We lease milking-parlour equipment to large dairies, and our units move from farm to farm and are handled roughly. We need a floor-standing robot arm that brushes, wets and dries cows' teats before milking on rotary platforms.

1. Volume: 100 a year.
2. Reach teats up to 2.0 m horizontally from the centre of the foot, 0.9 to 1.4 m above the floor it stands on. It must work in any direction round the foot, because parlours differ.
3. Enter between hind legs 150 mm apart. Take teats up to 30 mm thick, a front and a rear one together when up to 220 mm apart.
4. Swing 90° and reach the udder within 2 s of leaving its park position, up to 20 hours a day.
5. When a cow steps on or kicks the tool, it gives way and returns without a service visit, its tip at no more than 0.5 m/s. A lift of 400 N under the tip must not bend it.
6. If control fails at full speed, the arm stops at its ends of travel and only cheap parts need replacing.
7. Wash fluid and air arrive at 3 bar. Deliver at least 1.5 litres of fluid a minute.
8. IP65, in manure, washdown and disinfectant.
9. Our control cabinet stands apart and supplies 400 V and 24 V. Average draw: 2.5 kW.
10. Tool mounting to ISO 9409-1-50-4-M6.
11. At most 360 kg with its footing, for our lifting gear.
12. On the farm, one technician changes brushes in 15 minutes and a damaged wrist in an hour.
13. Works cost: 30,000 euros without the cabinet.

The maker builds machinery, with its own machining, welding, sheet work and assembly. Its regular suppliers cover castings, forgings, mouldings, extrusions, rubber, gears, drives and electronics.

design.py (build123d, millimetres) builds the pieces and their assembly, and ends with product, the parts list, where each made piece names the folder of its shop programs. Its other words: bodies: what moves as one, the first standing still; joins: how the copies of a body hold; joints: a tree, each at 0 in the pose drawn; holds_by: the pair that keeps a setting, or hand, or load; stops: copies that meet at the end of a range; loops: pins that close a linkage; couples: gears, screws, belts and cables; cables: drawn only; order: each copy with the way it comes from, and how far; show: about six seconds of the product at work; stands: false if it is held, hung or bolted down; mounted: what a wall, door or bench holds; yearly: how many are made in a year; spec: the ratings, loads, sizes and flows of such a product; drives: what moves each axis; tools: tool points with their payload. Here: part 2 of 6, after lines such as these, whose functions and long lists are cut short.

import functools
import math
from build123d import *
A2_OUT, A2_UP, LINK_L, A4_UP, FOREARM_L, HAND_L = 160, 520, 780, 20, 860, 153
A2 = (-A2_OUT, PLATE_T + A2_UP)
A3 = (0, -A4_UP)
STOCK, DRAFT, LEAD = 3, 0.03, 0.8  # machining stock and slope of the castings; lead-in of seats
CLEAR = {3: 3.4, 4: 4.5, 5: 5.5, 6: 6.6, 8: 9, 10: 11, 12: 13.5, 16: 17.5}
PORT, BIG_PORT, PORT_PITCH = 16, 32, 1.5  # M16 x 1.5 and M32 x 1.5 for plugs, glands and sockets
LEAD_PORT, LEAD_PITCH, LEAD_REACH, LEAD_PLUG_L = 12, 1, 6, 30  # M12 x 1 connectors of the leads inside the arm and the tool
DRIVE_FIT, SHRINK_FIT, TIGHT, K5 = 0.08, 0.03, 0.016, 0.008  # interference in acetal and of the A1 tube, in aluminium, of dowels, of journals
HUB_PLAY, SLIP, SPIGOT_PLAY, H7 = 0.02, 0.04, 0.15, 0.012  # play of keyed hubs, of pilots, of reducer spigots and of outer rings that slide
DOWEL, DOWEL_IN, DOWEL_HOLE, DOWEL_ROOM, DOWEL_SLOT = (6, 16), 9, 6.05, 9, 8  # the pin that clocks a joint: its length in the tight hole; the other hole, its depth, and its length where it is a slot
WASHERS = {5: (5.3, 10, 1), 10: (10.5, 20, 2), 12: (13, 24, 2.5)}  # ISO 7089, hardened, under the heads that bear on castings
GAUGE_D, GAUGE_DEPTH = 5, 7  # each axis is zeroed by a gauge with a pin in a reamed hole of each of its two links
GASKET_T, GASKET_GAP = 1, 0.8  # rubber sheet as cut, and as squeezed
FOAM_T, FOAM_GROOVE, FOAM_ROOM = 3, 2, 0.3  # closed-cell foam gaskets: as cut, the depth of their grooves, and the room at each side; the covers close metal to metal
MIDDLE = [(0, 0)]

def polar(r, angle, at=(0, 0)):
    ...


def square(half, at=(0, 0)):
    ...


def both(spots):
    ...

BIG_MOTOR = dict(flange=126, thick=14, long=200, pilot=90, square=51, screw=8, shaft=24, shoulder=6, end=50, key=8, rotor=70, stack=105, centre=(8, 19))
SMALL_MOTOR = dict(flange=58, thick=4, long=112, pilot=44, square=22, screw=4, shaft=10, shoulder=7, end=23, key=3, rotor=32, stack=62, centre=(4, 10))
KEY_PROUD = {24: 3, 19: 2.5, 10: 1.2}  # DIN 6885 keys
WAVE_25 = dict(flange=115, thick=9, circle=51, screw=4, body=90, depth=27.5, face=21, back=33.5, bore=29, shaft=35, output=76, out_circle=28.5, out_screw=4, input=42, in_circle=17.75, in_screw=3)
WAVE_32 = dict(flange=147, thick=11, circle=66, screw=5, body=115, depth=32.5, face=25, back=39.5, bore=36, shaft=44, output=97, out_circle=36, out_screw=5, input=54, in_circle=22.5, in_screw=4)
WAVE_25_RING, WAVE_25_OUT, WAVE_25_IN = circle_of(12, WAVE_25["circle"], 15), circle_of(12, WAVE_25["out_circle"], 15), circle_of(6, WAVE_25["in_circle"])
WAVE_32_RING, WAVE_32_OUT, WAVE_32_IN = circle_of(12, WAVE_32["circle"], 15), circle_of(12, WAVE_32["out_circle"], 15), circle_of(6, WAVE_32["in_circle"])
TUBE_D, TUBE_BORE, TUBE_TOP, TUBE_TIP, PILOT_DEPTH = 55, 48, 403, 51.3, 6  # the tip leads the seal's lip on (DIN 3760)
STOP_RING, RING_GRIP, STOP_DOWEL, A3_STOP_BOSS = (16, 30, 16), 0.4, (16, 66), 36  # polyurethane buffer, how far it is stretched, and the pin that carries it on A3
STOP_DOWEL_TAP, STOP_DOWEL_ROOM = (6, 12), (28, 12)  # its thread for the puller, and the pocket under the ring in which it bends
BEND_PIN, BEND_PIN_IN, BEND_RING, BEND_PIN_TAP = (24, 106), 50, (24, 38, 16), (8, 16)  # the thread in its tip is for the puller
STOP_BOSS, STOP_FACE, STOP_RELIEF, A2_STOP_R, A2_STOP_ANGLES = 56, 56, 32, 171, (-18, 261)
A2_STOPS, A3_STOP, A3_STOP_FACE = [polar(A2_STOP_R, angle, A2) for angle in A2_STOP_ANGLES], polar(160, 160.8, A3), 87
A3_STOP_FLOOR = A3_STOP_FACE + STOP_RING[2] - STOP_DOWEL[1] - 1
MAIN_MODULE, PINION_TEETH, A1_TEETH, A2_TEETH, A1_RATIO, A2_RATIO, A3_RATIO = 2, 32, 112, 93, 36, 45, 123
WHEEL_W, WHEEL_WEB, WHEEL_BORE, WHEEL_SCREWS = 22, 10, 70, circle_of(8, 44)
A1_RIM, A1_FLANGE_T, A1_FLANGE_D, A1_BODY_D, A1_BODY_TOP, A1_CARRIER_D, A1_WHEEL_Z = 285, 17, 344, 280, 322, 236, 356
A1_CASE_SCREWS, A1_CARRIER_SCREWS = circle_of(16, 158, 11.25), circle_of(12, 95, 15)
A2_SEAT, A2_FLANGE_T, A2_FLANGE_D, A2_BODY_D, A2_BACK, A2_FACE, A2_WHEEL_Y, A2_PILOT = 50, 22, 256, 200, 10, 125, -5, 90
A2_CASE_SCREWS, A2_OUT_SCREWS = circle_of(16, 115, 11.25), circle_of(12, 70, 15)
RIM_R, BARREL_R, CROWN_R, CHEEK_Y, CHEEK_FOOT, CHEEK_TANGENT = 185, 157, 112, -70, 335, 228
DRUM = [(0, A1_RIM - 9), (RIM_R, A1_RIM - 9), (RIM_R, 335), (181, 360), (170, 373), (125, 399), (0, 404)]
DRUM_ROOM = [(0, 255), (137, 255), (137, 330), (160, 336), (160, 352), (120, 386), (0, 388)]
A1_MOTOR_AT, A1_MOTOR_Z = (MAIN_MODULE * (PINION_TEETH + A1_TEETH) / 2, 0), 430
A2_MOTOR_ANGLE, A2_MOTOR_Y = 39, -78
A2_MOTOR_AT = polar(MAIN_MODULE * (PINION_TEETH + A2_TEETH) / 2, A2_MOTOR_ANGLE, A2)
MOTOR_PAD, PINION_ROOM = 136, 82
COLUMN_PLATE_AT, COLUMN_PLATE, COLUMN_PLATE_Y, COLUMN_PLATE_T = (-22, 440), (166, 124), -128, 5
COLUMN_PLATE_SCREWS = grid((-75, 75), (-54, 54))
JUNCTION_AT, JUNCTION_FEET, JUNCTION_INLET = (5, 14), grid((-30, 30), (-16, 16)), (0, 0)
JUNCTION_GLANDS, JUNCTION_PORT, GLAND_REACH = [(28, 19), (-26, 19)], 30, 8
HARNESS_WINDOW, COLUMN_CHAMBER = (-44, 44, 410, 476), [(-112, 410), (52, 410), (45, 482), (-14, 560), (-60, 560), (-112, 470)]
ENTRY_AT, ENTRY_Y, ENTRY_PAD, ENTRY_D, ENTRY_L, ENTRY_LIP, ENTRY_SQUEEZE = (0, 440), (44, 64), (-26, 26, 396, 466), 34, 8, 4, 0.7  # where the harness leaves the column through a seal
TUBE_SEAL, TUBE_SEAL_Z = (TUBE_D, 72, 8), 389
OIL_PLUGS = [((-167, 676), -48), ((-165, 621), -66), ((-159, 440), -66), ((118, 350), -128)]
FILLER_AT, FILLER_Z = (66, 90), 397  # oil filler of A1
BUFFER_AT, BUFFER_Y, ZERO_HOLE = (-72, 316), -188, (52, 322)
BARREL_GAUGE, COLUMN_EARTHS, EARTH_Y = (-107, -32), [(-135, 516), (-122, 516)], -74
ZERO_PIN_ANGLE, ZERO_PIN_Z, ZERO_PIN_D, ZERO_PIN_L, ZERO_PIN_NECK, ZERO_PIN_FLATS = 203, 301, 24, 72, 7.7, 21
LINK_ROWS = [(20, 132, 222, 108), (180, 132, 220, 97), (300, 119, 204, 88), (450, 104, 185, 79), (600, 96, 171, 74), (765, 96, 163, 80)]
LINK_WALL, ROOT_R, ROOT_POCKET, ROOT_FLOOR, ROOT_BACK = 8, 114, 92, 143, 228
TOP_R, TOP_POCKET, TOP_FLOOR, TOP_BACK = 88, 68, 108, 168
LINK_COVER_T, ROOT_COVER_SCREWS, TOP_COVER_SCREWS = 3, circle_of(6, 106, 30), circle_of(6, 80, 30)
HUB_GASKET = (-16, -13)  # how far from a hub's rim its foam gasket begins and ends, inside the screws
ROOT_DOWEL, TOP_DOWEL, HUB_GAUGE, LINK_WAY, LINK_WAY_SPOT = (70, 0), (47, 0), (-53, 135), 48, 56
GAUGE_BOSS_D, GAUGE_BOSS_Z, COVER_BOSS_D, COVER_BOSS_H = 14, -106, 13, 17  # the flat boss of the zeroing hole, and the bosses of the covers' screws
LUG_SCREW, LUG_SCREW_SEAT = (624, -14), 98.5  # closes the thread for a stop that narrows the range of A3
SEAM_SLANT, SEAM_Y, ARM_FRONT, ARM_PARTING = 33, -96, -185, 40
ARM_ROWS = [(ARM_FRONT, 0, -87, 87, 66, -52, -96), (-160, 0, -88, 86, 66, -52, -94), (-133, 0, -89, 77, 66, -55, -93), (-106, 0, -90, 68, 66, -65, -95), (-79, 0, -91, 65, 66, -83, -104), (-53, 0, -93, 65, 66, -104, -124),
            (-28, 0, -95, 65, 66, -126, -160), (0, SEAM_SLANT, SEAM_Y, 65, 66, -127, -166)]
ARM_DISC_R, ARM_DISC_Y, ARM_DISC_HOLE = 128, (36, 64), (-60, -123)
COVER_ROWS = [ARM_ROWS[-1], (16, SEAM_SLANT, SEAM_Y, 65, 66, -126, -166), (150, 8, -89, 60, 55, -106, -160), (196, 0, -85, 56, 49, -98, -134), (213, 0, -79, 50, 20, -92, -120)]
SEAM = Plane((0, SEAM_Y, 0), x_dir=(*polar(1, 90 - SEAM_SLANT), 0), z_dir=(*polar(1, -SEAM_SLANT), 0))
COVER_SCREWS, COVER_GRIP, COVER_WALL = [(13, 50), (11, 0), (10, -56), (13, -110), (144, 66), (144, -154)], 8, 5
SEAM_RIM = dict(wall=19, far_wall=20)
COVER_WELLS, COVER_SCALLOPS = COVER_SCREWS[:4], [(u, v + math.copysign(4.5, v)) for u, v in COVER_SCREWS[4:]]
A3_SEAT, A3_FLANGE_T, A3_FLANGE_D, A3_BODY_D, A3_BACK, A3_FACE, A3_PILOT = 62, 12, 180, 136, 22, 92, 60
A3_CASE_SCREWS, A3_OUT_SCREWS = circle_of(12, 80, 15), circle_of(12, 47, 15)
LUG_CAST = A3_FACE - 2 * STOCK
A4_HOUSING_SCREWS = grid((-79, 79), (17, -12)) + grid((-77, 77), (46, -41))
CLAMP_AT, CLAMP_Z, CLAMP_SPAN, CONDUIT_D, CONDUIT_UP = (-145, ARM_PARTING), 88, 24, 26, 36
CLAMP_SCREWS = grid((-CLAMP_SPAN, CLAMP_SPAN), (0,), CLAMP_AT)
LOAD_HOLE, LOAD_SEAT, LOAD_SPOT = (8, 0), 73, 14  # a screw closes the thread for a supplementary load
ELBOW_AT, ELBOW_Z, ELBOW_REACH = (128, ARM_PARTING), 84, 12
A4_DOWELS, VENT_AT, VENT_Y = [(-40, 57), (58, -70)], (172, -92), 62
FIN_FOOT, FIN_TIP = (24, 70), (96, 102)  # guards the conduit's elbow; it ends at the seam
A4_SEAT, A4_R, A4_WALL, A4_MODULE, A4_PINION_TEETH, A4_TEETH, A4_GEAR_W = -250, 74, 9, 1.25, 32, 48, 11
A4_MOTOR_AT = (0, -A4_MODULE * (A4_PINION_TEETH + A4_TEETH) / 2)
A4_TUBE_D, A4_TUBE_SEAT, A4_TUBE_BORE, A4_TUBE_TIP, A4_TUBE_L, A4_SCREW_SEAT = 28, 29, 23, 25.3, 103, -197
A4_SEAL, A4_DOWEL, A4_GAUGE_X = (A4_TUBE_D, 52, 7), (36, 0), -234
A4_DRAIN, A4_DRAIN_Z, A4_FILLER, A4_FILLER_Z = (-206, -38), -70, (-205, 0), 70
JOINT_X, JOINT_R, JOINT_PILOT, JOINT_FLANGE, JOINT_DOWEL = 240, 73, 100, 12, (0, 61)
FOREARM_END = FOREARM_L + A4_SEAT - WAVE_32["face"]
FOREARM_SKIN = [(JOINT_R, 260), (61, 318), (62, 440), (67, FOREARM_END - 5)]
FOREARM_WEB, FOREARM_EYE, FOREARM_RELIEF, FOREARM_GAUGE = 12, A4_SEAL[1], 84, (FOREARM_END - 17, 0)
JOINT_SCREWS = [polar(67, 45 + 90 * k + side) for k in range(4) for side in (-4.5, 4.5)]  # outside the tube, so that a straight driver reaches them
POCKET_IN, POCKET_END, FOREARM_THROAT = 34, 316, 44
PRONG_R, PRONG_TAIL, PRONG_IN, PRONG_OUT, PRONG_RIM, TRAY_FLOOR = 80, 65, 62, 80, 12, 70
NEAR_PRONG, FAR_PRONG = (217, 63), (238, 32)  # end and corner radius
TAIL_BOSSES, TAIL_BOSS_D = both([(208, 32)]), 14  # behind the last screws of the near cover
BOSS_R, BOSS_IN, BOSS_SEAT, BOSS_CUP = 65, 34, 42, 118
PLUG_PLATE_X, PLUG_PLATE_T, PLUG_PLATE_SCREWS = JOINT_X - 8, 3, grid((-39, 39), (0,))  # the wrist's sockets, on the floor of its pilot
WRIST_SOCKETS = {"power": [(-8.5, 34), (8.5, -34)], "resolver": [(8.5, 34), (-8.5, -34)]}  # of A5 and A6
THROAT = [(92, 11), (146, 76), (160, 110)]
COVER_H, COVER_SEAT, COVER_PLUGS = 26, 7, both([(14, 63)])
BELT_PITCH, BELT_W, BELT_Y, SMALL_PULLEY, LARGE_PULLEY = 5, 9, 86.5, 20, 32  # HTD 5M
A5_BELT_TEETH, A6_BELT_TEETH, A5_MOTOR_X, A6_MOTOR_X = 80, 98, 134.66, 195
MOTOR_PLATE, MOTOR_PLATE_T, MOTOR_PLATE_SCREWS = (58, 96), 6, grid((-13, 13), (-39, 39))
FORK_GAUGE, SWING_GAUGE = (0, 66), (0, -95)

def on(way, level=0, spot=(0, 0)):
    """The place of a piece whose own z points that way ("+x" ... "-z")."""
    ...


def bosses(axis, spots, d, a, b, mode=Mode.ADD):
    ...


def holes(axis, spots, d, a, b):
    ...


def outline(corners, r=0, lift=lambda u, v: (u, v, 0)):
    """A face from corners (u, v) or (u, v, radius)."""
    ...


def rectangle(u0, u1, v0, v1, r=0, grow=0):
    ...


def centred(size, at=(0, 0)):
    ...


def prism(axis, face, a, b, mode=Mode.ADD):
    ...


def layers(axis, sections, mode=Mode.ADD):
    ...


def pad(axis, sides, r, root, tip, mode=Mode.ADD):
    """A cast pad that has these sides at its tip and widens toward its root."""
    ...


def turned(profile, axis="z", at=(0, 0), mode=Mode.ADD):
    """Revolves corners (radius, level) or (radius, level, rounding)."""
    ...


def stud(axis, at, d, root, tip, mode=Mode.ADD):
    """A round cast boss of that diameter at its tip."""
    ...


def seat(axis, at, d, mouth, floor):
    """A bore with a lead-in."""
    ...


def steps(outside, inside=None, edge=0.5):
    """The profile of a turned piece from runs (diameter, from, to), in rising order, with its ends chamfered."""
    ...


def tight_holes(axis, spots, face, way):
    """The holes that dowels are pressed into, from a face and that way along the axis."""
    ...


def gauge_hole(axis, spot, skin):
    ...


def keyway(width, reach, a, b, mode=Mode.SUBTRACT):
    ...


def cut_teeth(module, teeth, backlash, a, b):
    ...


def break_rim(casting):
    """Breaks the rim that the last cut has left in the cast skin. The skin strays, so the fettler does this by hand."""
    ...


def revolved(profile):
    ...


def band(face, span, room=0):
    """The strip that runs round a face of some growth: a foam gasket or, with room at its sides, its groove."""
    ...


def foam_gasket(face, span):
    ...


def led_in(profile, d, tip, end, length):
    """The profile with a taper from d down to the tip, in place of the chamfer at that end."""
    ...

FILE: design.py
# ---- Column
def cheek_face(r):
    """The barrel round A2, running down into the drum."""
    top, side, tangent = (Vector(*polar(r, angle, A2)) for angle in (20, 140, CHEEK_TANGENT))
    foot = Vector(tangent.X + (tangent.Y - CHEEK_FOOT) * math.tan(math.radians(CHEEK_TANGENT - 180)), CHEEK_FOOT)
    back = (BARREL_R - r) / 4
    corners = [tangent, foot, Vector(80 - back, CHEEK_FOOT), Vector(56 - back, 488 - back), top]
    return Face(Wire([Edge.make_three_point_arc(top, side, tangent), *(Edge.make_line(a, b) for a, b in zip(corners, corners[1:]))]))


def earth_pad():
    (left, z), (right, _) = COLUMN_EARTHS
    return left - 9, right + 9, z - 9, z + 11


@functools.cache
def column_outside():
    with BuildPart() as body:
        turned([*DRUM[:2], *((*corner, 15) for corner in DRUM[2:-1]), DRUM[-1]])
        prism("x", outline([(-200, 260), (200, 260), (200, A1_RIM - 2.2), (0, A1_RIM - 5.8), (-200, A1_RIM - 2.2)]), -200, 200, Mode.SUBTRACT)  # draft
        layers("y", [(y, rectangle(50, 120, 392, z)) for y, z in ((-64, 400), (0, 406), (48, 400))])  # web to the motor seat
        layers("y", [(A2_SEAT + STOCK, cheek_face(BARREL_R - 2)), (0, cheek_face(BARREL_R)), (-36, cheek_face(BARREL_R - 1.5)), (-45, cheek_face(BARREL_R - 6)), (CHEEK_Y, cheek_face(CROWN_R))])
        motor_pad = centred((MOTOR_PAD, MOTOR_PAD), A2_MOTOR_AT)
        pad("y", motor_pad, 14, 0, A2_MOTOR_Y - STOCK)
        stud("y", A2_MOTOR_AT, PINION_ROOM + 24, 0, 22)
        pad("y", centred((COLUMN_PLATE[0] + 6, COLUMN_PLATE[1] + 6), COLUMN_PLATE_AT), 8, 0, COLUMN_PLATE_Y - STOCK)
        turned([(0, 298), (44, 300), (55, 312, 10), (56, A1_MOTOR_Z - 8), (0, A1_MOTOR_Z - 8)], "z", A1_MOTOR_AT)
        flange = (A1_MOTOR_AT[0] - MOTOR_PAD / 2 + 2, A1_MOTOR_AT[0] + MOTOR_PAD / 2 - 2, A1_MOTOR_Z - 16, A1_MOTOR_Z + STOCK - 1)
        layers("y", [(y, rectangle(*flange, 4, grow)) for y, grow in ((2 - MOTOR_PAD / 2, 0), (0, 2), (MOTOR_PAD / 2 - 2, 0))])
        stud("y", OIL_PLUGS[-1][0], 36, 0, OIL_PLUGS[-1][1] - STOCK)
        pad("y", (BUFFER_AT[0] - 22, BUFFER_AT[0] + 22, 296, 356), 5, -130, BUFFER_Y - STOCK)  # buffer lug
        pad("y", (ZERO_HOLE[0] - 18, ZERO_HOLE[0] + 18, 306, 358), 4, -130, BUFFER_Y - STOCK)  # zeroing lug
        pad("y", (66, 98, 292, 330), 4, -120, -178)
        pad("y", (140, 172, 292, 318), 4, -40, -122)
        pad("y", (-116, -92, 294, 322), 4, -110, -166)
        pad("y", earth_pad(), 4, CHEEK_Y + 4, EARTH_Y - STOCK)
        pad("y", ENTRY_PAD, 8, 0, ENTRY_Y[1] + STOCK)
        for at in A2_STOPS:
            stud("y", at, STOP_BOSS, 0, STOP_FACE + STOCK)
        turned([(0, 0), (STOP_BOSS / 2 + DRAFT * (STOP_FACE + STOCK), 0), (14, -24), (0, -24)], "y", A2_STOPS[1])
    return body.part


@functools.cache
def column_room():
    with BuildPart() as gear_room:
        turned([(0, -56), (CROWN_R - 4, -56), (143, -34, 8), (143, 8, 8), (A2_BODY_D / 2 - STOCK, 16), (A2_BODY_D / 2 - STOCK, 90), (0, 90)], "y", A2)
        prism("y", outline([(-135, 380), (80, 380), (80, 572), (-70, 572), (-135, 428)]), -60, 26, Mode.SUBTRACT)
        prism("y", rectangle(-300, 0, 380, 428), -60, 26, Mode.SUBTRACT)
        bosses("y", [A2], A2_BODY_D + 4, -56, 14)
        bosses("y", [A2], A2_BODY_D - 2 * STOCK, 0, 30)
        bosses("y", [A2_MOTOR_AT], PINION_ROOM, A2_MOTOR_Y - 40, 8)
        for spot, level in OIL_PLUGS[:1]:
            holes("y", [spot], 40, -60, level + 14)
    with BuildPart() as chamber:
        prism("y", outline(COLUMN_CHAMBER, 10), -42, 14)
        holes("y", [A2], A2_BODY_D + 28, -42, 14)
    with BuildPart() as room:
        turned(DRUM_ROOM)
        prism("x", outline([(-180, 361), (COLUMN_PLATE_Y + 4, 361), (COLUMN_PLATE_Y + 10, 367), (COLUMN_PLATE_Y + 10, 400), (-180, 400)]), -130, 90, Mode.SUBTRACT)
        prism("y", outline([(-148, 342), (-222, 414), (-126, 414), (-120, 374)], 6), -38, 34)
        add(chamber.part)
        bosses("z", [A1_MOTOR_AT], PINION_ROOM, 340, A1_MOTOR_Z + 40)
        add(gear_room.part)
        prism("y", rectangle(*HARNESS_WINDOW, 16), COLUMN_PLATE_Y - 40, ENTRY_Y[0])
        bosses("y", [ENTRY_AT], ENTRY_D - 2 * STOCK, 0, ENTRY_Y[1] + 40)
        prism("y", rectangle(-82, *HARNESS_WINDOW[1:], 16), COLUMN_PLATE_Y - 40, CHEEK_Y - 4)
        holes("y", A2_STOPS, STOP_BOSS - 6, -4, STOP_FACE)  # metal round the stop pins
    return room.part


ZERO_PIN = Rot(0, 0, ZERO_PIN_ANGLE) * on("+x", RIM_R - 2, (0, ZERO_PIN_Z))


def motor_relief(at):
    return rectangle(*centred((MOTOR_PAD + 6, MOTOR_PAD + 6), at), 11)


def column_plate_relief():
    return rectangle(*centred((COLUMN_PLATE[0] + 12, COLUMN_PLATE[1] + 12), COLUMN_PLATE_AT), 11)


def make_column():
    pilot, half = BIG_MOTOR["pilot"], BIG_MOTOR["square"]
    with BuildPart() as pin_seat:
        bosses("z", MIDDLE, ZERO_PIN_D + 1, 0, 10)
        bosses("z", MIDDLE, 10, -22, 0)
    with BuildPart() as column:
        add(column_outside())
        add(column_room(), mode=Mode.SUBTRACT)
        holes("z", MIDDLE, 2 * RIM_R + 30, A1_RIM - 20, A1_RIM)
        seat("z", (0, 0), A1_BODY_D, A1_RIM, 331)
        holes("z", A1_CASE_SCREWS, 10, A1_RIM, A1_RIM + 30)
        holes("z", MIDDLE, 96, 380, TUBE_SEAL_Z)
        seat("z", (0, 0), TUBE_SEAL[1], TUBE_SEAL_Z, TUBE_SEAL_Z + TUBE_SEAL[2])
        holes("z", MIDDLE, TUBE_D + 4, TUBE_SEAL_Z, HARNESS_WINDOW[2] + 6)
        prism("z", motor_relief(A1_MOTOR_AT), A1_MOTOR_Z, A1_MOTOR_Z + 10, Mode.SUBTRACT)
        seat("z", A1_MOTOR_AT, pilot, A1_MOTOR_Z, A1_MOTOR_Z - 6)
        holes("z", square(half, A1_MOTOR_AT), 8, A1_MOTOR_Z - 20, A1_MOTOR_Z)
        holes("y", [A2], A2_FLANGE_D + 4, A2_SEAT, A2_SEAT + 10)
        seat("y", A2, A2_BODY_D, A2_SEAT, 12)
        holes("y", [(A2[0] + u, A2[1] + v) for u, v in A2_CASE_SCREWS], 10, A2_SEAT - 29, A2_SEAT)
        prism("y", motor_relief(A2_MOTOR_AT), A2_MOTOR_Y - 10, A2_MOTOR_Y, Mode.SUBTRACT)
        seat("y", A2_MOTOR_AT, pilot, A2_MOTOR_Y, A2_MOTOR_Y + 6)
        holes("y", square(half, A2_MOTOR_AT), 8, A2_MOTOR_Y, A2_MOTOR_Y + 20)
        prism("y", column_plate_relief(), COLUMN_PLATE_Y - 70, COLUMN_PLATE_Y, Mode.SUBTRACT)
        holes("y", [(COLUMN_PLATE_AT[0] + u, COLUMN_PLATE_AT[1] + v) for u, v in COLUMN_PLATE_SCREWS], 5, COLUMN_PLATE_Y, COLUMN_PLATE_Y + 15)
        for spot, level in OIL_PLUGS:
            holes("y", [spot], 28, level - 40, level)
            break_rim(column)
            holes("y", [spot], PORT, level, level + (24 if level > CHEEK_Y else 44))
        holes("z", [FILLER_AT], 28, FILLER_Z, FILLER_Z + 10)
        break_rim(column)
        holes("z", [FILLER_AT], PORT, FILLER_Z - 16, FILLER_Z)
        prism("y", rectangle(-110, 110, A1_RIM, 370), BUFFER_Y - 10, BUFFER_Y, Mode.SUBTRACT)
        holes("y", [BUFFER_AT], 10, BUFFER_Y, BUFFER_Y + 24)
        holes("y", [ZERO_HOLE], 12, BUFFER_Y, BUFFER_Y + 20)
        add(ZERO_PIN * pin_seat.part, mode=Mode.SUBTRACT)
        prism("y", rectangle(*earth_pad(), 4, 2), EARTH_Y - 10, EARTH_Y, Mode.SUBTRACT)
        break_rim(column)
        holes("y", COLUMN_EARTHS, 6, EARTH_Y, EARTH_Y + 13)
        holes("y", [ENTRY_AT], ENTRY_D + 2 * ENTRY_LIP + 1, ENTRY_Y[1], ENTRY_Y[1] + 10)
        holes("y", [ENTRY_AT], ENTRY_D, *ENTRY_Y)
        holes("y", A2_STOPS, STOP_BOSS + 4, STOP_FACE, STOP_FACE + STOP_RELIEF)
        holes("y", A2_STOPS, BEND_PIN[0] - 2 * SHRINK_FIT, STOP_FACE - BEND_PIN_IN, STOP_FACE)
        gauge_hole("z", BARREL_GAUGE, A2[1] + math.sqrt((BARREL_R - 2) ** 2 - (BARREL_GAUGE[0] - A2[0]) ** 2))
    return column.part


ZERO_PIN_PROFILE = steps([(10, -16, -3), (ZERO_PIN_NECK, -3, 0), (ZERO_PIN_D, 0, ZERO_PIN_L)], edge=1)


def make_stop_pin():
    with BuildPart() as pin:
        turned(ZERO_PIN_PROFILE)
        for side in (-1, 1):  # spanner flats
            prism("z", rectangle(-20, 20, side * ZERO_PIN_FLATS / 2, side * ZERO_PIN_D), ZERO_PIN_L - 20, ZERO_PIN_L, Mode.SUBTRACT)
    return pin.part


def make_column_plate():
    at = lambda spots: [(JUNCTION_AT[0] + u, JUNCTION_AT[1] + v) for u, v in spots]
    with BuildPart() as plate:
        prism("z", rectangle(*centred(COLUMN_PLATE), 4), 0, COLUMN_PLATE_T)
        holes("z", COLUMN_PLATE_SCREWS, CLEAR[5], 0, COLUMN_PLATE_T)
        holes("z", at(JUNCTION_FEET), 5, 0, COLUMN_PLATE_T)
        holes("z", at([JUNCTION_INLET]), JUNCTION_PORT, 0, COLUMN_PLATE_T)
    return plate.part


# ---- Spur gears
def pinion_profile(module, teeth, motor, hub, bore, start, end):
    return steps([(hub, motor["shoulder"], start), (module * (teeth + 2), start, end)], [(bore, motor["shoulder"], end)])


def wheel_profile(teeth):
    rim = MAIN_MODULE * teeth - 30
    return [(*corner, 3) if corner == (rim / 2, WHEEL_WEB) else corner for corner in steps([(MAIN_MODULE * (teeth + 2), 0, WHEEL_W)], [(WHEEL_BORE, 0, WHEEL_WEB), (rim, WHEEL_WEB, WHEEL_W)])]


MAIN_FACE, A4_FACE = (50, 74), (14, 26)
MAIN_PINION = pinion_profile(MAIN_MODULE, PINION_TEETH, BIG_MOTOR, 44, BIG_MOTOR["shaft"] + HUB_PLAY, *MAIN_FACE)
A4_PINION = pinion_profile(A4_MODULE, A4_PINION_TEETH, SMALL_MOTOR, 22, SMALL_MOTOR["shaft"] + HUB_PLAY, *A4_FACE)
A4_WHEEL = steps([(WAVE_32["bore"] - SLIP, -3, 0), (A4_MODULE * (A4_TEETH + 2), 0, A4_GEAR_W)], [(A4_TUBE_D + 2, -3, A4_GEAR_W)])
BACKLASH = 0.08


def key_reach(motor):
    return motor["shaft"] / 2 + KEY_PROUD[motor["shaft"]] + 0.2


def pinion(profile, module, teeth, motor, face):
    with BuildPart() as gear:
        turned(profile)
        cut_teeth(module, teeth, BACKLASH, *face)
        keyway(motor["key"], key_reach(motor), motor["shoulder"], face[1])
    return gear.part


def wheel(profile, module, teeth, width, screws, screw):
    with BuildPart() as gear:
        turned(profile)
        cut_teeth(module, teeth, BACKLASH, 0, width)
        holes("z", screws, CLEAR[screw], 0, width)
    return gear.part


def make_main_pinion():
    return pinion(MAIN_PINION, MAIN_MODULE, PINION_TEETH, BIG_MOTOR, MAIN_FACE)


def make_a4_pinion():
    return pinion(A4_PINION, A4_MODULE, A4_PINION_TEETH, SMALL_MOTOR, A4_FACE)


def make_a1_wheel():
    return wheel(wheel_profile(A1_TEETH), MAIN_MODULE, A1_TEETH, WHEEL_W, WHEEL_SCREWS, 6)


def make_a2_wheel():
    return wheel(wheel_profile(A2_TEETH), MAIN_MODULE, A2_TEETH, WHEEL_W, WHEEL_SCREWS, 6)


def make_a4_wheel():
    return wheel(A4_WHEEL, A4_MODULE, A4_TEETH, A4_GEAR_W, WAVE_32_IN, 4)


# ---- Link arm
def link_section(x, ridge, back, half, wall=0):
    ridge, back, half = ridge + wall, back - wall, half - wall
    upper = [(ridge + 19 - 0.2 * wall, half), (back - 22 + 0.4 * wall, half - 1), (back - 3, 0.6 * half + 0.4 * wall)]
    return outline([(ridge, 0), *upper, (back, 0), *((y, -z) for y, z in upper[::-1])], max(10 - wall, 3), lambda y, z: (x, y, z))


def link_hub(x, r, face, back):
    with BuildPart() as hub:
        turned([(0, face - 2 * STOCK), (r, face - 2 * STOCK), (r, back + STOCK - 2), (r - 2, back + STOCK), (0, back + STOCK)], "y", (x, 0))
        prism("x", outline([(face - STOCK, -r - 1), (face - STOCK - 0.02 * r, 0), (face - STOCK, r + 1), (0, r + 1), (0, -r - 1)]), x - 2 * r, x + 2 * r, Mode.SUBTRACT)  # draft
    return hub.part


ELBOW_GAUGE = (LINK_L - round(math.dist(ARM_DISC_HOLE, A3), 1), 0)  # in line with the hole in the arm housing when A3 stands at 120 degrees


@functools.cache
def link_outside():
    with BuildPart() as body:
        loft([link_section(*row) for row in LINK_ROWS])
        add([link_hub(0, ROOT_R, A2_FACE, ROOT_BACK), link_hub(LINK_L, TOP_R, A3_FACE, TOP_BACK)])
        lug = lambda corners, inset: outline([(x + inset * way, y + inset * (y < 140)) for x, y, way in corners], 4)
        shoulder = [(150, 160, 1), (157, LUG_CAST, 1), (185, LUG_CAST, -1), (204, 160, -1)]  # stop lugs
        layers("z", [(-14, lug(shoulder, 1)), (0, lug(shoulder, 0)), (22, lug(shoulder, 1))])
        layers("z", [(20, outline([(154, 160), (159, 112), (188, 112), (200, 160)], 4)), (60, outline([(160, 160), (172, 138), (186, 138), (198, 160)], 4))])
        elbow = [(592, 142, 1), (612, LUG_CAST, 1), (640, LUG_CAST, -1), (650, 142, -1)]
        layers("z", [(-42, lug(elbow, 4)), (0, lug(elbow, 0)), (46, lug(elbow, 4))])
        gauge = [(ELBOW_GAUGE[0] - 18, 112, 1), (ELBOW_GAUGE[0] - 16, LUG_CAST, 1), (ELBOW_GAUGE[0] + 9, LUG_CAST, -1), (ELBOW_GAUGE[0] + 12, 112, -1)]
        layers("z", [(-8, lug(gauge, 1)), (0, lug(gauge, 0)), (8, lug(gauge, 1))])
        stud("z", HUB_GAUGE, GAUGE_BOSS_D, -ROOT_POCKET, GAUGE_BOSS_Z)
    return body.part


@functools.cache
def link_room():
    with BuildPart() as room:
        loft([link_section(*row, LINK_WALL) for row in LINK_ROWS])
        holes("y", MIDDLE, 2 * ROOT_R - 6, 100, ROOT_FLOOR + STOCK)
        holes("y", [(LINK_L, 0)], 2 * TOP_R - 6, 80, TOP_FLOOR + STOCK)
        stud("y", LUG_SCREW, 22, 90, 117, Mode.SUBTRACT)
        for *_, back, screws in LINK_COVERS:
            bosses("y", screws, COVER_BOSS_D, back - COVER_BOSS_H, back, Mode.SUBTRACT)
        stud("y", (0, 0), 2 * ROOT_POCKET, ROOT_BACK + 40, ROOT_FLOOR + STOCK)
        stud("y", (LINK_L, 0), 2 * TOP_POCKET, TOP_BACK + 40, TOP_FLOOR + STOCK)
    return room.part


ELBOW_SCREWS = [(LINK_L + u, v) for u, v in A3_OUT_SCREWS]


CLAMPING_HOLES = [both([(0, 35)]), both([(LINK_L, 60)])]  # hold the casting on the machine

LINK_DOWELS = [(ROOT_DOWEL, A2_FACE), ((LINK_L + TOP_DOWEL[0], TOP_DOWEL[1]), A3_FACE)]
LINK_COVERS = [((0, 0), ROOT_R, ROOT_BACK, ROOT_COVER_SCREWS), ((LINK_L, 0), TOP_R, TOP_BACK, [(LINK_L + u, v) for u, v in TOP_COVER_SCREWS])]


def hub_rim(r, grow):
    return Face(Wire.make_circle(r + grow))


def hub_groove(at, r):
    return Pos(*at) * band(functools.partial(hub_rim, r), HUB_GASKET, FOAM_ROOM)


def make_link_arm():
    with BuildPart() as link:
        add(link_outside())
        add(link_room(), mode=Mode.SUBTRACT)
        prism("y", rectangle(0, LINK_L, -80, 80), LUG_CAST - 1, A3_FACE, Mode.SUBTRACT)  # the lugs' tips, level with the elbow face
        hubs = ((0, 0), ROOT_R, A2_FACE, ROOT_FLOOR, A2_PILOT, A2_OUT_SCREWS, 12), ((LINK_L, 0), TOP_R, A3_FACE, TOP_FLOOR, A3_PILOT, ELBOW_SCREWS, 10)
        for (at, r, face, floor, pilot, screws, screw), clamping in zip(hubs, CLAMPING_HOLES):
            holes("y", [at], 2 * r + 4, face - 10, face)
            seat("y", at, pilot, face, face + 6)
            for spot in clamping:
                holes("y", [spot], CLEAR[6], face, floor + 10)
                turned([(0, face), (7, face), (7, face + 11), (0, face + 15.2)], "y", spot, Mode.SUBTRACT)
            holes("y", screws, CLEAR[screw], face, floor)
            holes("y", screws, WASHERS[screw][1] + 2, floor, floor + 10)
        holes("y", [(LINK_L, 0)], LINK_WAY_SPOT, TOP_FLOOR, TOP_FLOOR + 10)
        seat("y", (LINK_L, 0), LINK_WAY, TOP_FLOOR, A3_FACE)
        for at, r, back, screws in LINK_COVERS:
            holes("y", [at], 2 * r + 4, back, back + 10)
            holes("y", screws, 5, back - 13, back)
            prism("y", hub_groove(at, r), back - FOAM_GROOVE, back, Mode.SUBTRACT)
        for spot, face in LINK_DOWELS:
            tight_holes("y", [spot], face, 1)
        holes("y", [ELBOW_GAUGE], GAUGE_D, A3_FACE, A3_FACE + GAUGE_DEPTH)
        gauge_hole("z", HUB_GAUGE, GAUGE_BOSS_Z)
        holes("y", [LUG_SCREW], 12, A3_FACE, LUG_SCREW_SEAT)
        holes("y", [LUG_SCREW], 6, LUG_SCREW_SEAT, LUG_SCREW_SEAT + 14)
    return link.part


def link_cover(r, screws, way=0):
    with BuildPart() as plate:
        bosses("z", MIDDLE, 2 * r, 0, LINK_COVER_T)
        holes("z", screws, CLEAR[5], 0, LINK_COVER_T)
        if way:
            holes("z", MIDDLE, way, 0, LINK_COVER_T)
    return plate.part


def make_shoulder_cover():
    return link_cover(ROOT_R, ROOT_COVER_SCREWS, ENTRY_D)


def make_elbow_cover():
    return link_cover(TOP_R, TOP_COVER_SCREWS)


def make_shoulder_gasket():
    return foam_gasket(functools.partial(hub_rim, ROOT_R), HUB_GASKET)


def make_elbow_gasket():
    return foam_gasket(functools.partial(hub_rim, TOP_R), HUB_GASKET)


# ---- Arm housing, rear cover and A4 housing
def arm_corners(near, far, top, knee, bottom, wall=0, far_wall=None):
    far_wall, rise = wall if far_wall is None else far_wall, top / 5
    return [(near + 4 + wall, top - wall), (near + wall, 0), (near + 1 + wall, knee + wall / 2), (near + 48 + wall / 2, 0.95 * bottom + wall), (ARM_PARTING + 4.2 - wall / 2, bottom + wall),
            (far - far_wall, bottom + 34 + wall / 2), (far - far_wall, top + rise - 5 - wall), (ARM_PARTING - wall / 4, top + rise - wall)]


def arm_section(x, slant, *sizes, wall=0, far_wall=None):
    return outline(arm_corners(*sizes, wall, far_wall), 6 if wall else 8, lambda y, z: (x + (y - SEAM_Y) * math.tan(math.radians(slant)), y, z))


def shifted(row, by):
    return (row[0] + by, *row[1:])


def arm_disc(r):
    """The rim round A3 that the scoop lays bare."""
    start, middle, end = (polar(r, angle, A3) for angle in (195, 250, 308))
    return Face(Wire([Edge.make_three_point_arc(start, middle, end), Edge.make_line(end, A3), Edge.make_line(A3, start)]))


@functools.cache
def arm_outside():
    with BuildPart() as body:
        loft([arm_section(*row) for row in (shifted(ARM_ROWS[0], -STOCK), *ARM_ROWS[1:-1])])
        loft([arm_section(*row) for row in (ARM_ROWS[-2], shifted(ARM_ROWS[-1], STOCK))], ruled=True)
        layers("y", [(y, arm_disc(ARM_DISC_R - DRAFT * abs(y - ARM_PARTING))) for y in (ARM_DISC_Y[0], ARM_PARTING, ARM_DISC_Y[1])])
        sides = (CLAMP_AT[0] - CLAMP_SPAN - 9, CLAMP_AT[0] + CLAMP_SPAN + 9, 68, CLAMP_Z + STOCK - 1)
        layers("y", [(CLAMP_AT[1] + step, rectangle(*sides, 3, grow)) for step, grow in ((-14, 0), (0, 0.5), (14, 0))])
        fin = lambda inset: outline([(FIN_FOOT[0] + 3 * inset, FIN_FOOT[1]), (FIN_TIP[0] - inset / 2, FIN_FOOT[1]), (FIN_TIP[0] - inset / 2, FIN_TIP[1] - inset)])
        layers("y", [(ARM_PARTING - 6, fin(1)), (ARM_PARTING, fin(0)), (ARM_PARTING + 6, fin(1))])
        stud("y", A3_STOP, A3_STOP_BOSS, 60, A3_STOP_FACE + STOCK)
    return body.part


@functools.cache
def arm_room():
    rear = ARM_ROWS[-1]
    rim = lambda x: outline([(-66, 46), (-66, -50), (-34, -83), (34, -83), (66, -46), (66, 46)], 8, lambda y, z: (x, y, z))
    with BuildPart() as room:
        extrude(rim(ARM_FRONT - 40), amount=72, dir=(1, 0, 0))
        loft([arm_section(*shifted(ARM_ROWS[1], -6), wall=9, far_wall=14), *(arm_section(*row, wall=8, far_wall=14 if k < 2 else 20) for k, row in enumerate(ARM_ROWS[2:-2])),
              arm_section(*ARM_ROWS[-2], **SEAM_RIM), arm_section(*shifted(rear, 30), **SEAM_RIM)], ruled=True)
        stud("y", A3_STOP, A3_STOP_BOSS - 2, 90, A3_STOP_FLOOR - 6, Mode.SUBTRACT)
        stud("y", A3, A3_FLANGE_D, 90, A3_SEAT - 27, Mode.SUBTRACT)  # a ring for the reducer's screws
        bosses("y", [A3], A3_BODY_D - 2 * STOCK, A3_BACK - 2, A3_SEAT + 40)
    return room.part


def make_arm_housing():
    with BuildPart() as seam_cuts:
        prism("z", rectangle(-50, 250, -200, 120), 0, 20)
        bosses("z", COVER_SCREWS, 5, -14, 0)
    with BuildPart() as housing:
        add(arm_outside())
        add(arm_room(), mode=Mode.SUBTRACT)
        prism("x", rectangle(-120, 120, -120, 120), ARM_FRONT - 10, ARM_FRONT, Mode.SUBTRACT)
        holes("x", A4_HOUSING_SCREWS, 6, ARM_FRONT, ARM_FRONT + 16)
        add(Location(SEAM) * seam_cuts.part, mode=Mode.SUBTRACT)
        holes("y", [A3], A3_FLANGE_D + 6, A3_SEAT, A3_SEAT + 30)
        seat("y", A3, A3_BODY_D, A3_SEAT, A3_BACK - 2)
        holes("y", [(u, v + A3[1]) for u, v in A3_CASE_SCREWS], 8, A3_SEAT - 23, A3_SEAT)
        holes("y", [ARM_DISC_HOLE], GAUGE_D, *ARM_DISC_Y)
        holes("y", [A3_STOP], A3_STOP_BOSS + 4, A3_STOP_FACE, A3_STOP_FACE + 10)
        holes("y", [A3_STOP], STOP_DOWEL_ROOM[0], A3_STOP_FACE - STOP_DOWEL_ROOM[1], A3_STOP_FACE)
        holes("y", [A3_STOP], STOP_DOWEL[0] - SHRINK_FIT, A3_STOP_FLOOR, A3_STOP_FACE)
        tight_holes("x", A4_DOWELS, ARM_FRONT, 1)
        prism("z", rectangle(-190, -100, 10, 70), CLAMP_Z, CLAMP_Z + 10, Mode.SUBTRACT)
        holes("z", CLAMP_SCREWS, 5, CLAMP_Z - 12, CLAMP_Z)
        holes("z", [LOAD_HOLE], LOAD_SPOT, LOAD_SEAT, LOAD_SEAT + 6)
        holes("z", [LOAD_HOLE], 6, LOAD_SEAT - 11, LOAD_SEAT)
    return housing.part


@functools.cache
def rear_outside():
    end = COVER_ROWS[-1][0]
    with BuildPart() as body:
        loft([arm_section(*row) for row in (shifted(COVER_ROWS[0], -STOCK), *COVER_ROWS[1:])], ruled=True)
        prism("z", outline([(end - 3, -100), (end - 0.2, ARM_PARTING), (end - 1.4, 100), (end + 9, 100), (end + 9, -100)]), -200, 100, Mode.SUBTRACT)  # draft
        tower = lambda front: rectangle(ELBOW_AT[0] - front, ELBOW_AT[0] + 23, ELBOW_AT[1] - 22, ELBOW_AT[1] + 22, 21)
        layers("z", [(60, tower(29)), (ELBOW_Z + STOCK, tower(23))])  # seat of the conduit's elbow
        stud("y", VENT_AT, 28, 54, VENT_Y)
    return body.part


@functools.cache
def rear_room():
    mouth = [arm_section(*shifted(COVER_ROWS[0], by), **SEAM_RIM) for by in (-30, 10)]
    walls = [arm_section(*row, wall=COVER_WALL) for row in (COVER_ROWS[2], shifted(COVER_ROWS[3], -2), shifted(COVER_ROWS[4], -COVER_WALL - 2))]
    with BuildPart() as wells:
        bosses("z", COVER_WELLS, 19, 1, 200)
        bosses("z", COVER_SCALLOPS, 29, 1, 200)
    with BuildPart() as room:
        loft([*mouth, arm_section(*shifted(COVER_ROWS[1], 14), wall=COVER_WALL + 1), *walls], ruled=True)
        add(Location(SEAM) * wells.part, mode=Mode.SUBTRACT)
    return room.part


def make_rear_cover():
    with BuildPart() as seam_cuts:
        prism("z", rectangle(-50, 250, -200, 120), -20, GASKET_GAP)
        bosses("z", COVER_SCREWS, CLEAR[5], 0, COVER_GRIP)
        bosses("z", COVER_WELLS, 11, COVER_GRIP, 200)
        bosses("z", COVER_SCALLOPS, 20, COVER_GRIP, 200)
    with BuildPart() as cover:
        add(rear_outside())
        add(rear_room(), mode=Mode.SUBTRACT)
        add(Location(SEAM) * seam_cuts.part, mode=Mode.SUBTRACT)
        holes("z", [ELBOW_AT], 60, ELBOW_Z, ELBOW_Z + 10)
        holes("z", [ELBOW_AT], BIG_PORT, 40, ELBOW_Z)
        holes("y", [VENT_AT], PORT, 40, VENT_Y)
    return cover.part


def make_rear_gasket():
    with BuildPart() as gasket:
        for words, mode in (({}, Mode.ADD), (SEAM_RIM, Mode.SUBTRACT)):
            extrude(SEAM.to_local_coords(arm_section(*ARM_ROWS[-1], **words)), amount=GASKET_T, dir=(0, 0, 1), mode=mode)
        holes("z", COVER_SCREWS, CLEAR[5], 0, GASKET_T)
    return gasket.part


@functools.cache
def a4_outside():
    sizes = ARM_ROWS[0][2:]
    with BuildPart() as body:
        loft([arm_section(ARM_FRONT + STOCK, 0, *sizes), *(arm_section(ARM_FRONT - out, 0, *sizes, wall=wall) for out, wall in ((16, 0.6), (23, 7), (38, 14)))], ruled=True)
        turned([(0, ARM_FRONT + STOCK), (A4_R + 1.5, ARM_FRONT + STOCK), (A4_R, A4_SEAT - STOCK), (0, A4_SEAT - STOCK)], "x")
        stud("x", (0, 0), WAVE_32["body"] - 2 * STOCK - 4, A4_SEAT - STOCK, ARM_FRONT - A4_WALL - STOCK, Mode.SUBTRACT)
    return body.part


def make_a4_housing():
    with BuildPart() as housing:
        add(a4_outside())
        prism("x", rectangle(-120, 120, -120, 120), ARM_FRONT, ARM_FRONT + 10, Mode.SUBTRACT)
        holes("x", MIDDLE, 2 * A4_R + 10, A4_SEAT - 10, A4_SEAT)
        seat("x", (0, 0), WAVE_32["body"], A4_SEAT, ARM_FRONT - A4_WALL)
        holes("x", WAVE_32_RING, 5, A4_SEAT, A4_SEAT + 14)
        seat("x", (0, 0), A4_TUBE_SEAT, ARM_FRONT, ARM_FRONT - A4_WALL)
        seat("x", A4_MOTOR_AT, SMALL_MOTOR["pilot"], ARM_FRONT, ARM_FRONT - 29)
        holes("x", square(SMALL_MOTOR["square"], A4_MOTOR_AT), 4, ARM_FRONT - 12, ARM_FRONT)
        holes("x", A4_HOUSING_SCREWS, CLEAR[6], A4_SCREW_SEAT, ARM_FRONT)
        holes("x", A4_HOUSING_SCREWS, 10.5, A4_SEAT, A4_SCREW_SEAT)
        holes("x", A4_DOWELS, DOWEL_HOLE, ARM_FRONT - DOWEL_ROOM, ARM_FRONT)
        for spot, level in ((A4_FILLER, A4_FILLER_Z), (A4_DRAIN, A4_DRAIN_Z)):
            holes("z", [spot], 24, level, 2 * level)
            holes("z", [spot], PORT, level / 3, level)
        gauge_hole("z", (A4_GAUGE_X, 0), A4_R)
    return housing.part


A4_TUBE = led_in(steps([(A4_TUBE_D, -A4_TUBE_L, -A4_WALL), (A4_TUBE_SEAT + 2 * SHRINK_FIT, -A4_WALL, 0), (A4_TUBE_D + 6, 0, 3)], [(A4_TUBE_BORE, -A4_TUBE_L, 3)]), A4_TUBE_D, A4_TUBE_TIP, -A4_TUBE_L, 4)


def make_a4_cable_tube():
    return revolved(A4_TUBE)


def make_conduit_clamp():
    with BuildPart() as clamp:
        prism("z", rectangle(-CLAMP_SPAN - 8, CLAMP_SPAN + 8, -13, 13, 6), 0, 8)
        prism("x", outline([(-13, 4), (13, 4), (13, CONDUIT_UP - 10), (-13, CONDUIT_UP - 10)]), -9, 9)
        bosses("x", [(0, CONDUIT_UP)], CONDUIT_D + 10, -9, 9)
        holes("x", [(0, CONDUIT_UP)], CONDUIT_D + 1, -9, 9)
        holes("z", [(-CLAMP_SPAN, 0), (CLAMP_SPAN, 0)], CLEAR[5], 0, 8)
    return clamp.part


# ---- Forearm
@functools.cache
def forearm_outside():
    front, rear = JOINT_X - 4 - STOCK, FOREARM_END + 3 + STOCK
    with BuildPart() as body:
        turned([(0, front - 2), (JOINT_R, front - 2), *((*corner, 40) for corner in FOREARM_SKIN[:-1]), FOREARM_SKIN[-1], (FOREARM_SKIN[-1][0], rear + 2), (0, rear + 2)], "x")
        prism("y", outline([(front, -80), (rear, -80), (rear + 1.8, 0), (rear, 80), (front, 80), (front - 1.8, 0)]), -80, 80, Mode.INTERSECT)  # draft
        layers("z", [(50, rectangle(FOREARM_END - 38, FOREARM_END - 2, -14, 14, 6)), (73, rectangle(FOREARM_END - 28, FOREARM_END - 6, -10, 10, 6))])  # zeroing pad
    return body.part


@functools.cache
def forearm_room():
    web = FOREARM_END - FOREARM_WEB - 2
    with BuildPart() as room:
        turned([(0, JOINT_X - 60), (FOREARM_THROAT, JOINT_X - 60), (FOREARM_THROAT, POCKET_END + 4), (55, POCKET_END + 34), (56, 440), (60, web, 6), (FOREARM_EYE / 2 - STOCK, web), (FOREARM_EYE / 2 - STOCK, FOREARM_END + 60), (0, FOREARM_END + 60)], "x")
    return room.part


def forearm_pocket(side):
    return outline([(JOINT_X + JOINT_FLANGE, side * 90), (JOINT_X + JOINT_FLANGE, side * POCKET_IN, 4.5), (POCKET_END - 20, side * POCKET_IN, 25), (POCKET_END + 40, side * 90)])


def make_forearm():
    with BuildPart() as forearm:
        add(forearm_outside())
        add(forearm_room(), mode=Mode.SUBTRACT)
        turned([(0, JOINT_X - 20), (80, JOINT_X - 20), (80, JOINT_X), (JOINT_PILOT / 2 - SLIP / 2, JOINT_X), (JOINT_PILOT / 2 - SLIP / 2, JOINT_X - 4), (0, JOINT_X - 4)], "x", mode=Mode.SUBTRACT)
        holes("x", MIDDLE, 160, FOREARM_END + 3, FOREARM_END + 20)
        seat("x", (0, 0), WAVE_32["output"] + SLIP, FOREARM_END + 3, FOREARM_END)
        seat("x", (0, 0), FOREARM_EYE, FOREARM_END, FOREARM_END - FOREARM_WEB)
        holes("x", MIDDLE, FOREARM_RELIEF, FOREARM_END - FOREARM_WEB - 6, FOREARM_END - FOREARM_WEB)
        holes("x", WAVE_32_OUT, CLEAR[5], FOREARM_END - FOREARM_WEB, FOREARM_END)
        for side in (-1, 1):
            for way in (-1, 1):
                prism("z", forearm_pocket(side), way * POCKET_IN, way * 90, Mode.SUBTRACT)
                break_rim(forearm)
        holes("x", JOINT_SCREWS, CLEAR[5], JOINT_X, JOINT_X + JOINT_FLANGE)
        holes("x", [JOINT_DOWEL], DOWEL_HOLE, JOINT_X, JOINT_X + DOWEL_ROOM)
        tight_holes("x", [A4_DOWEL], FOREARM_END, -1)
        gauge_hole("z", FOREARM_GAUGE, 73)
    return forearm.part


# ---- Wrist
def prong_face(prong, inset=0):
    """The oval of a prong: round about A5, tapering to its tail."""
    end, corner = prong
    centre = (end - corner, PRONG_TAIL - corner)
    angle = math.degrees(math.atan2(centre[1], centre[0]) + math.acos((PRONG_R - corner) / math.hypot(*centre)))
    flip = lambda p: (p[0], -p[1])
    head, tail = polar(PRONG_R - inset, angle), [polar(corner - inset, a, centre) for a in (angle, angle / 2, 0)]
    return Face(Wire([Edge.make_three_point_arc(head, (inset - PRONG_R, 0), flip(head)), Edge.make_line(flip(head), flip(tail[0])), Edge.make_three_point_arc(*map(flip, tail)),
                      Edge.make_line(flip(tail[2]), tail[2]), Edge.make_three_point_arc(*tail[::-1]), Edge.make_line(tail[0], head)]))


def prong_screws(prong):
    end, corner = prong
    r, centre = PRONG_R - PRONG_RIM / 2, (end - corner, PRONG_TAIL - corner)
    first, last = polar(r, 66), polar(corner - PRONG_RIM / 2, 75, centre)
    rim = prong_face(prong, PRONG_RIM / 2).outer_wire()
    along = [tuple(rim.distance_to_with_closest_points((first[0] + (last[0] - first[0]) * k / 3, first[1] + (last[1] - first[1]) * k / 3))[1])[:2] for k in range(4)]
    return both([polar(r, 157.5), polar(r, 112.5), *along, polar(corner - PRONG_RIM / 2, 29 if corner > 40 else 0, centre)])


PRONGS = ((-1, NEAR_PRONG, A5_MOTOR_X), (1, FAR_PRONG, A6_MOTOR_X))


@functools.cache
def fork_outside():
    with BuildPart() as body:
        turned([(0, 60), (76, 60), (76, 170), (JOINT_R, JOINT_X - 12), (JOINT_R, JOINT_X + STOCK), (0, JOINT_X + STOCK + 2)], "x")
        for side, prong, _ in PRONGS:
            layers("y", [(0, prong_face(prong, -2)), (side * (PRONG_OUT + STOCK), prong_face(prong))])
        for spot in TAIL_BOSSES:
            stud("y", spot, TAIL_BOSS_D, -PRONG_IN + 8, -PRONG_OUT - 1)
    return body.part


@functools.cache
def fork_room():
    """The gap between the prongs, the motor room and the two belt trays."""
    half = SMALL_MOTOR["flange"] / 2 + 1.5
    with BuildPart() as gap:
        prism("y", outline([(-130, -THROAT[-1][1]), *((x, -z) for x, z in THROAT[::-1]), *THROAT, (-130, THROAT[-1][1])]), -PRONG_IN, PRONG_IN)
        for side in (-1, 1):
            holes("y", MIDDLE, 2 * BOSS_R - 2, side * BOSS_IN, side * PRONG_IN)
        prism("y", motor_window(A5_MOTOR_X, 5), -PRONG_IN, 10 - PRONG_IN, Mode.SUBTRACT)  # wall round the corners of the A5 motor's window
    with BuildPart() as room:
        add(gap.part)
        nose = [(THROAT[0][0] + 7, THROAT[0][1] - 3), (THROAT[0][0] + 26, half)]
        prism("y", outline([*((x, -z) for x, z in nose), (JOINT_X - 14, -half), (JOINT_X - 14, half), *nose[::-1]], 3), -PRONG_IN, PRONG_IN)
        turned([(0, 120), (half, 120), (60, 154), (60, 205), (JOINT_PILOT / 2 - STOCK, 218), (JOINT_PILOT / 2 - STOCK, JOINT_X + 50), (0, JOINT_X + 50)], "x")
        for side, prong, motor in PRONGS:
            prism("y", prong_face(prong, PRONG_RIM + 1), side * (TRAY_FLOOR + 2), side * (PRONG_OUT + 30))
            bosses("y", MIDDLE, BOSS_CUP - 2 * STOCK, side * (BOSS_SEAT + STOCK), side * PRONG_OUT)
            bosses("y", MIDDLE, WAVE_25["body"] - 2 * STOCK, 0, side * PRONG_OUT)
            prism("y", motor_window(motor), side * (PRONG_IN - 4), side * PRONG_OUT)
        for y, z in PLUG_PLATE_SCREWS:  # lugs for the plug plate
            prism("x", rectangle(*centred((28, 14), (y + math.copysign(8, y), z)), 6), PLUG_PLATE_X - 6, PLUG_PLATE_X + STOCK, Mode.SUBTRACT)
    return room.part


def motor_window(x, grow=0):
    return rectangle(*centred((SMALL_MOTOR["flange"] + 3,) * 2, (x, 0)), 6, grow)


def make_wrist_fork():
    with BuildPart() as fork:
        add(fork_outside())
        add(fork_room(), mode=Mode.SUBTRACT)
        prism("x", rectangle(-100, 100, -100, 100), JOINT_X, JOINT_X + 10, Mode.SUBTRACT)
        seat("x", (0, 0), JOINT_PILOT, JOINT_X, PLUG_PLATE_X)
        holes("x", PLUG_PLATE_SCREWS, 4, PLUG_PLATE_X - 6, PLUG_PLATE_X)
        holes("x", JOINT_SCREWS, 5, JOINT_X - 16, JOINT_X)
        tight_holes("x", [JOINT_DOWEL], JOINT_X, -1)
        gauge_hole("z", FORK_GAUGE, PRONG_R + 1)
        for side, prong, motor in PRONGS:
            prism("y", rectangle(-100, 260, -100, 100), side * PRONG_OUT, side * (PRONG_OUT + 10), Mode.SUBTRACT)
            prism("y", prong_face(prong, PRONG_RIM - 1), side * TRAY_FLOOR, side * PRONG_OUT, Mode.SUBTRACT)
            holes("y", MIDDLE, BOSS_CUP, side * BOSS_SEAT, side * PRONG_OUT)
            seat("y", (0, 0), WAVE_25["body"], side * BOSS_SEAT, side * (BOSS_IN - 1))
            holes("y", WAVE_25_RING, 4, side * BOSS_IN, side * BOSS_SEAT)
            holes("y", prong_screws(prong), 4, side * (PRONG_OUT - 12), side * PRONG_OUT)
            holes("y", [(motor + u, v) for u, v in MOTOR_PLATE_SCREWS], 5, side * (TRAY_FLOOR - 13), side * TRAY_FLOOR)
    return fork.part


def make_plug_plate():
    with BuildPart() as plate:
        bosses("z", MIDDLE, JOINT_PILOT - 2, 0, PLUG_PLATE_T)
        holes("z", PLUG_PLATE_SCREWS, CLEAR[4], 0, PLUG_PLATE_T)
        holes("z", sum(WRIST_SOCKETS.values(), []), LEAD_PORT, 0, PLUG_PLATE_T)
    return plate.part


def crown(height):
    """Cuts a cover, or its room, to the ridged crown."""
    prism("x", outline([(-100, height - 7), (0, height), (100, height - 7), (100, 50), (-100, 50)]), -100, 260, Mode.SUBTRACT)


def cover_outside(prong):
    with BuildPart() as body:
        layers("z", [(-2, prong_face(prong)), (9, prong_face(prong, 0.5)), (COVER_H + 1, prong_face(prong, 24))])
        crown(COVER_H)
    return body.part


def cover_room(prong):
    with BuildPart() as room:
        layers("z", [(-2, prong_face(prong, PRONG_RIM - 1)), (11, prong_face(prong, PRONG_RIM + 1)), (COVER_H - 4, prong_face(prong, 26))])
        crown(COVER_H - COVER_WALL)
        for spot in COVER_PLUGS:
            stud("z", spot, 20, COVER_H, 2, Mode.SUBTRACT)
    return room.part


def wrist_cover(prong):
    with BuildPart() as cover:
        add(cover_outside(prong))
        add(cover_room(prong), mode=Mode.SUBTRACT)
        prism("z", rectangle(-100, 260, -100, 100), -5, 0, Mode.SUBTRACT)
        for spots, head, floor, d in ((prong_screws(prong), 8, COVER_SEAT, CLEAR[4]), (COVER_PLUGS, 14, 12, 5)):
            holes("z", spots, head, floor, COVER_H)
            break_rim(cover)
            holes("z", spots, d, 0, floor)
    return cover.part


def wrist_gasket(prong):
    with BuildPart() as gasket:
        prism("z", prong_face(prong), 0, GASKET_T)
        prism("z", prong_face(prong, PRONG_RIM - 1), 0, GASKET_T, Mode.SUBTRACT)
        holes("z", prong_screws(prong), CLEAR[4], 0, GASKET_T)
    return gasket.part


def make_a5_cover():
    return wrist_cover(NEAR_PRONG)


def make_a6_cover():
    return wrist_cover(FAR_PRONG)


def make_a5_gasket():
    return wrist_gasket(NEAR_PRONG)


def make_a6_gasket():
    return wrist_gasket(FAR_PRONG)


def make_motor_plate():
    with BuildPart() as plate:
        with BuildSketch():
            RectangleRounded(*MOTOR_PLATE, 12)
            Circle(SMALL_MOTOR["pilot"] / 2 + 0.15, mode=Mode.SUBTRACT)
            with Locations(*MOTOR_PLATE_SCREWS):
                SlotOverall(CLEAR[5] + 4, CLEAR[5], mode=Mode.SUBTRACT)  # belt tension
        extrude(amount=MOTOR_PLATE_T)
        holes("z", square(SMALL_MOTOR["square"]), 4, 0, MOTOR_PLATE_T)
    return plate.part


def pitch_r(teeth):
    return teeth * BELT_PITCH / (2 * math.pi)


PULLEY_LAND, GROOVE_R, GROOVE_DEPTH, GROOVE_FLARE, GROOVE_TIP, GROOVE_MOUTH = 0.57, 1.6, 2.2, 6, 0.5, 4.5  # HTD 5M (ISO 13050, H5M)
HUB_PROUD, PULLEY_FLANGE, WASHER_T = 0.5, 36, 3  # each hub stands proud of its shaft, so that the end screw clamps it
SMALL_FACE, LARGE_FACE = (10.5, SMALL_MOTOR["end"] + HUB_PROUD), (-4, 8)
SMALL_PULLEY_PROFILE = steps([(16, SMALL_MOTOR["shoulder"], 9), (PULLEY_FLANGE, 9, SMALL_FACE[0]), (2 * (pitch_r(SMALL_PULLEY) - PULLEY_LAND), *SMALL_FACE)], [(SMALL_MOTOR["shaft"] + HUB_PLAY, SMALL_MOTOR["shoulder"], SMALL_FACE[1])], 0.3)
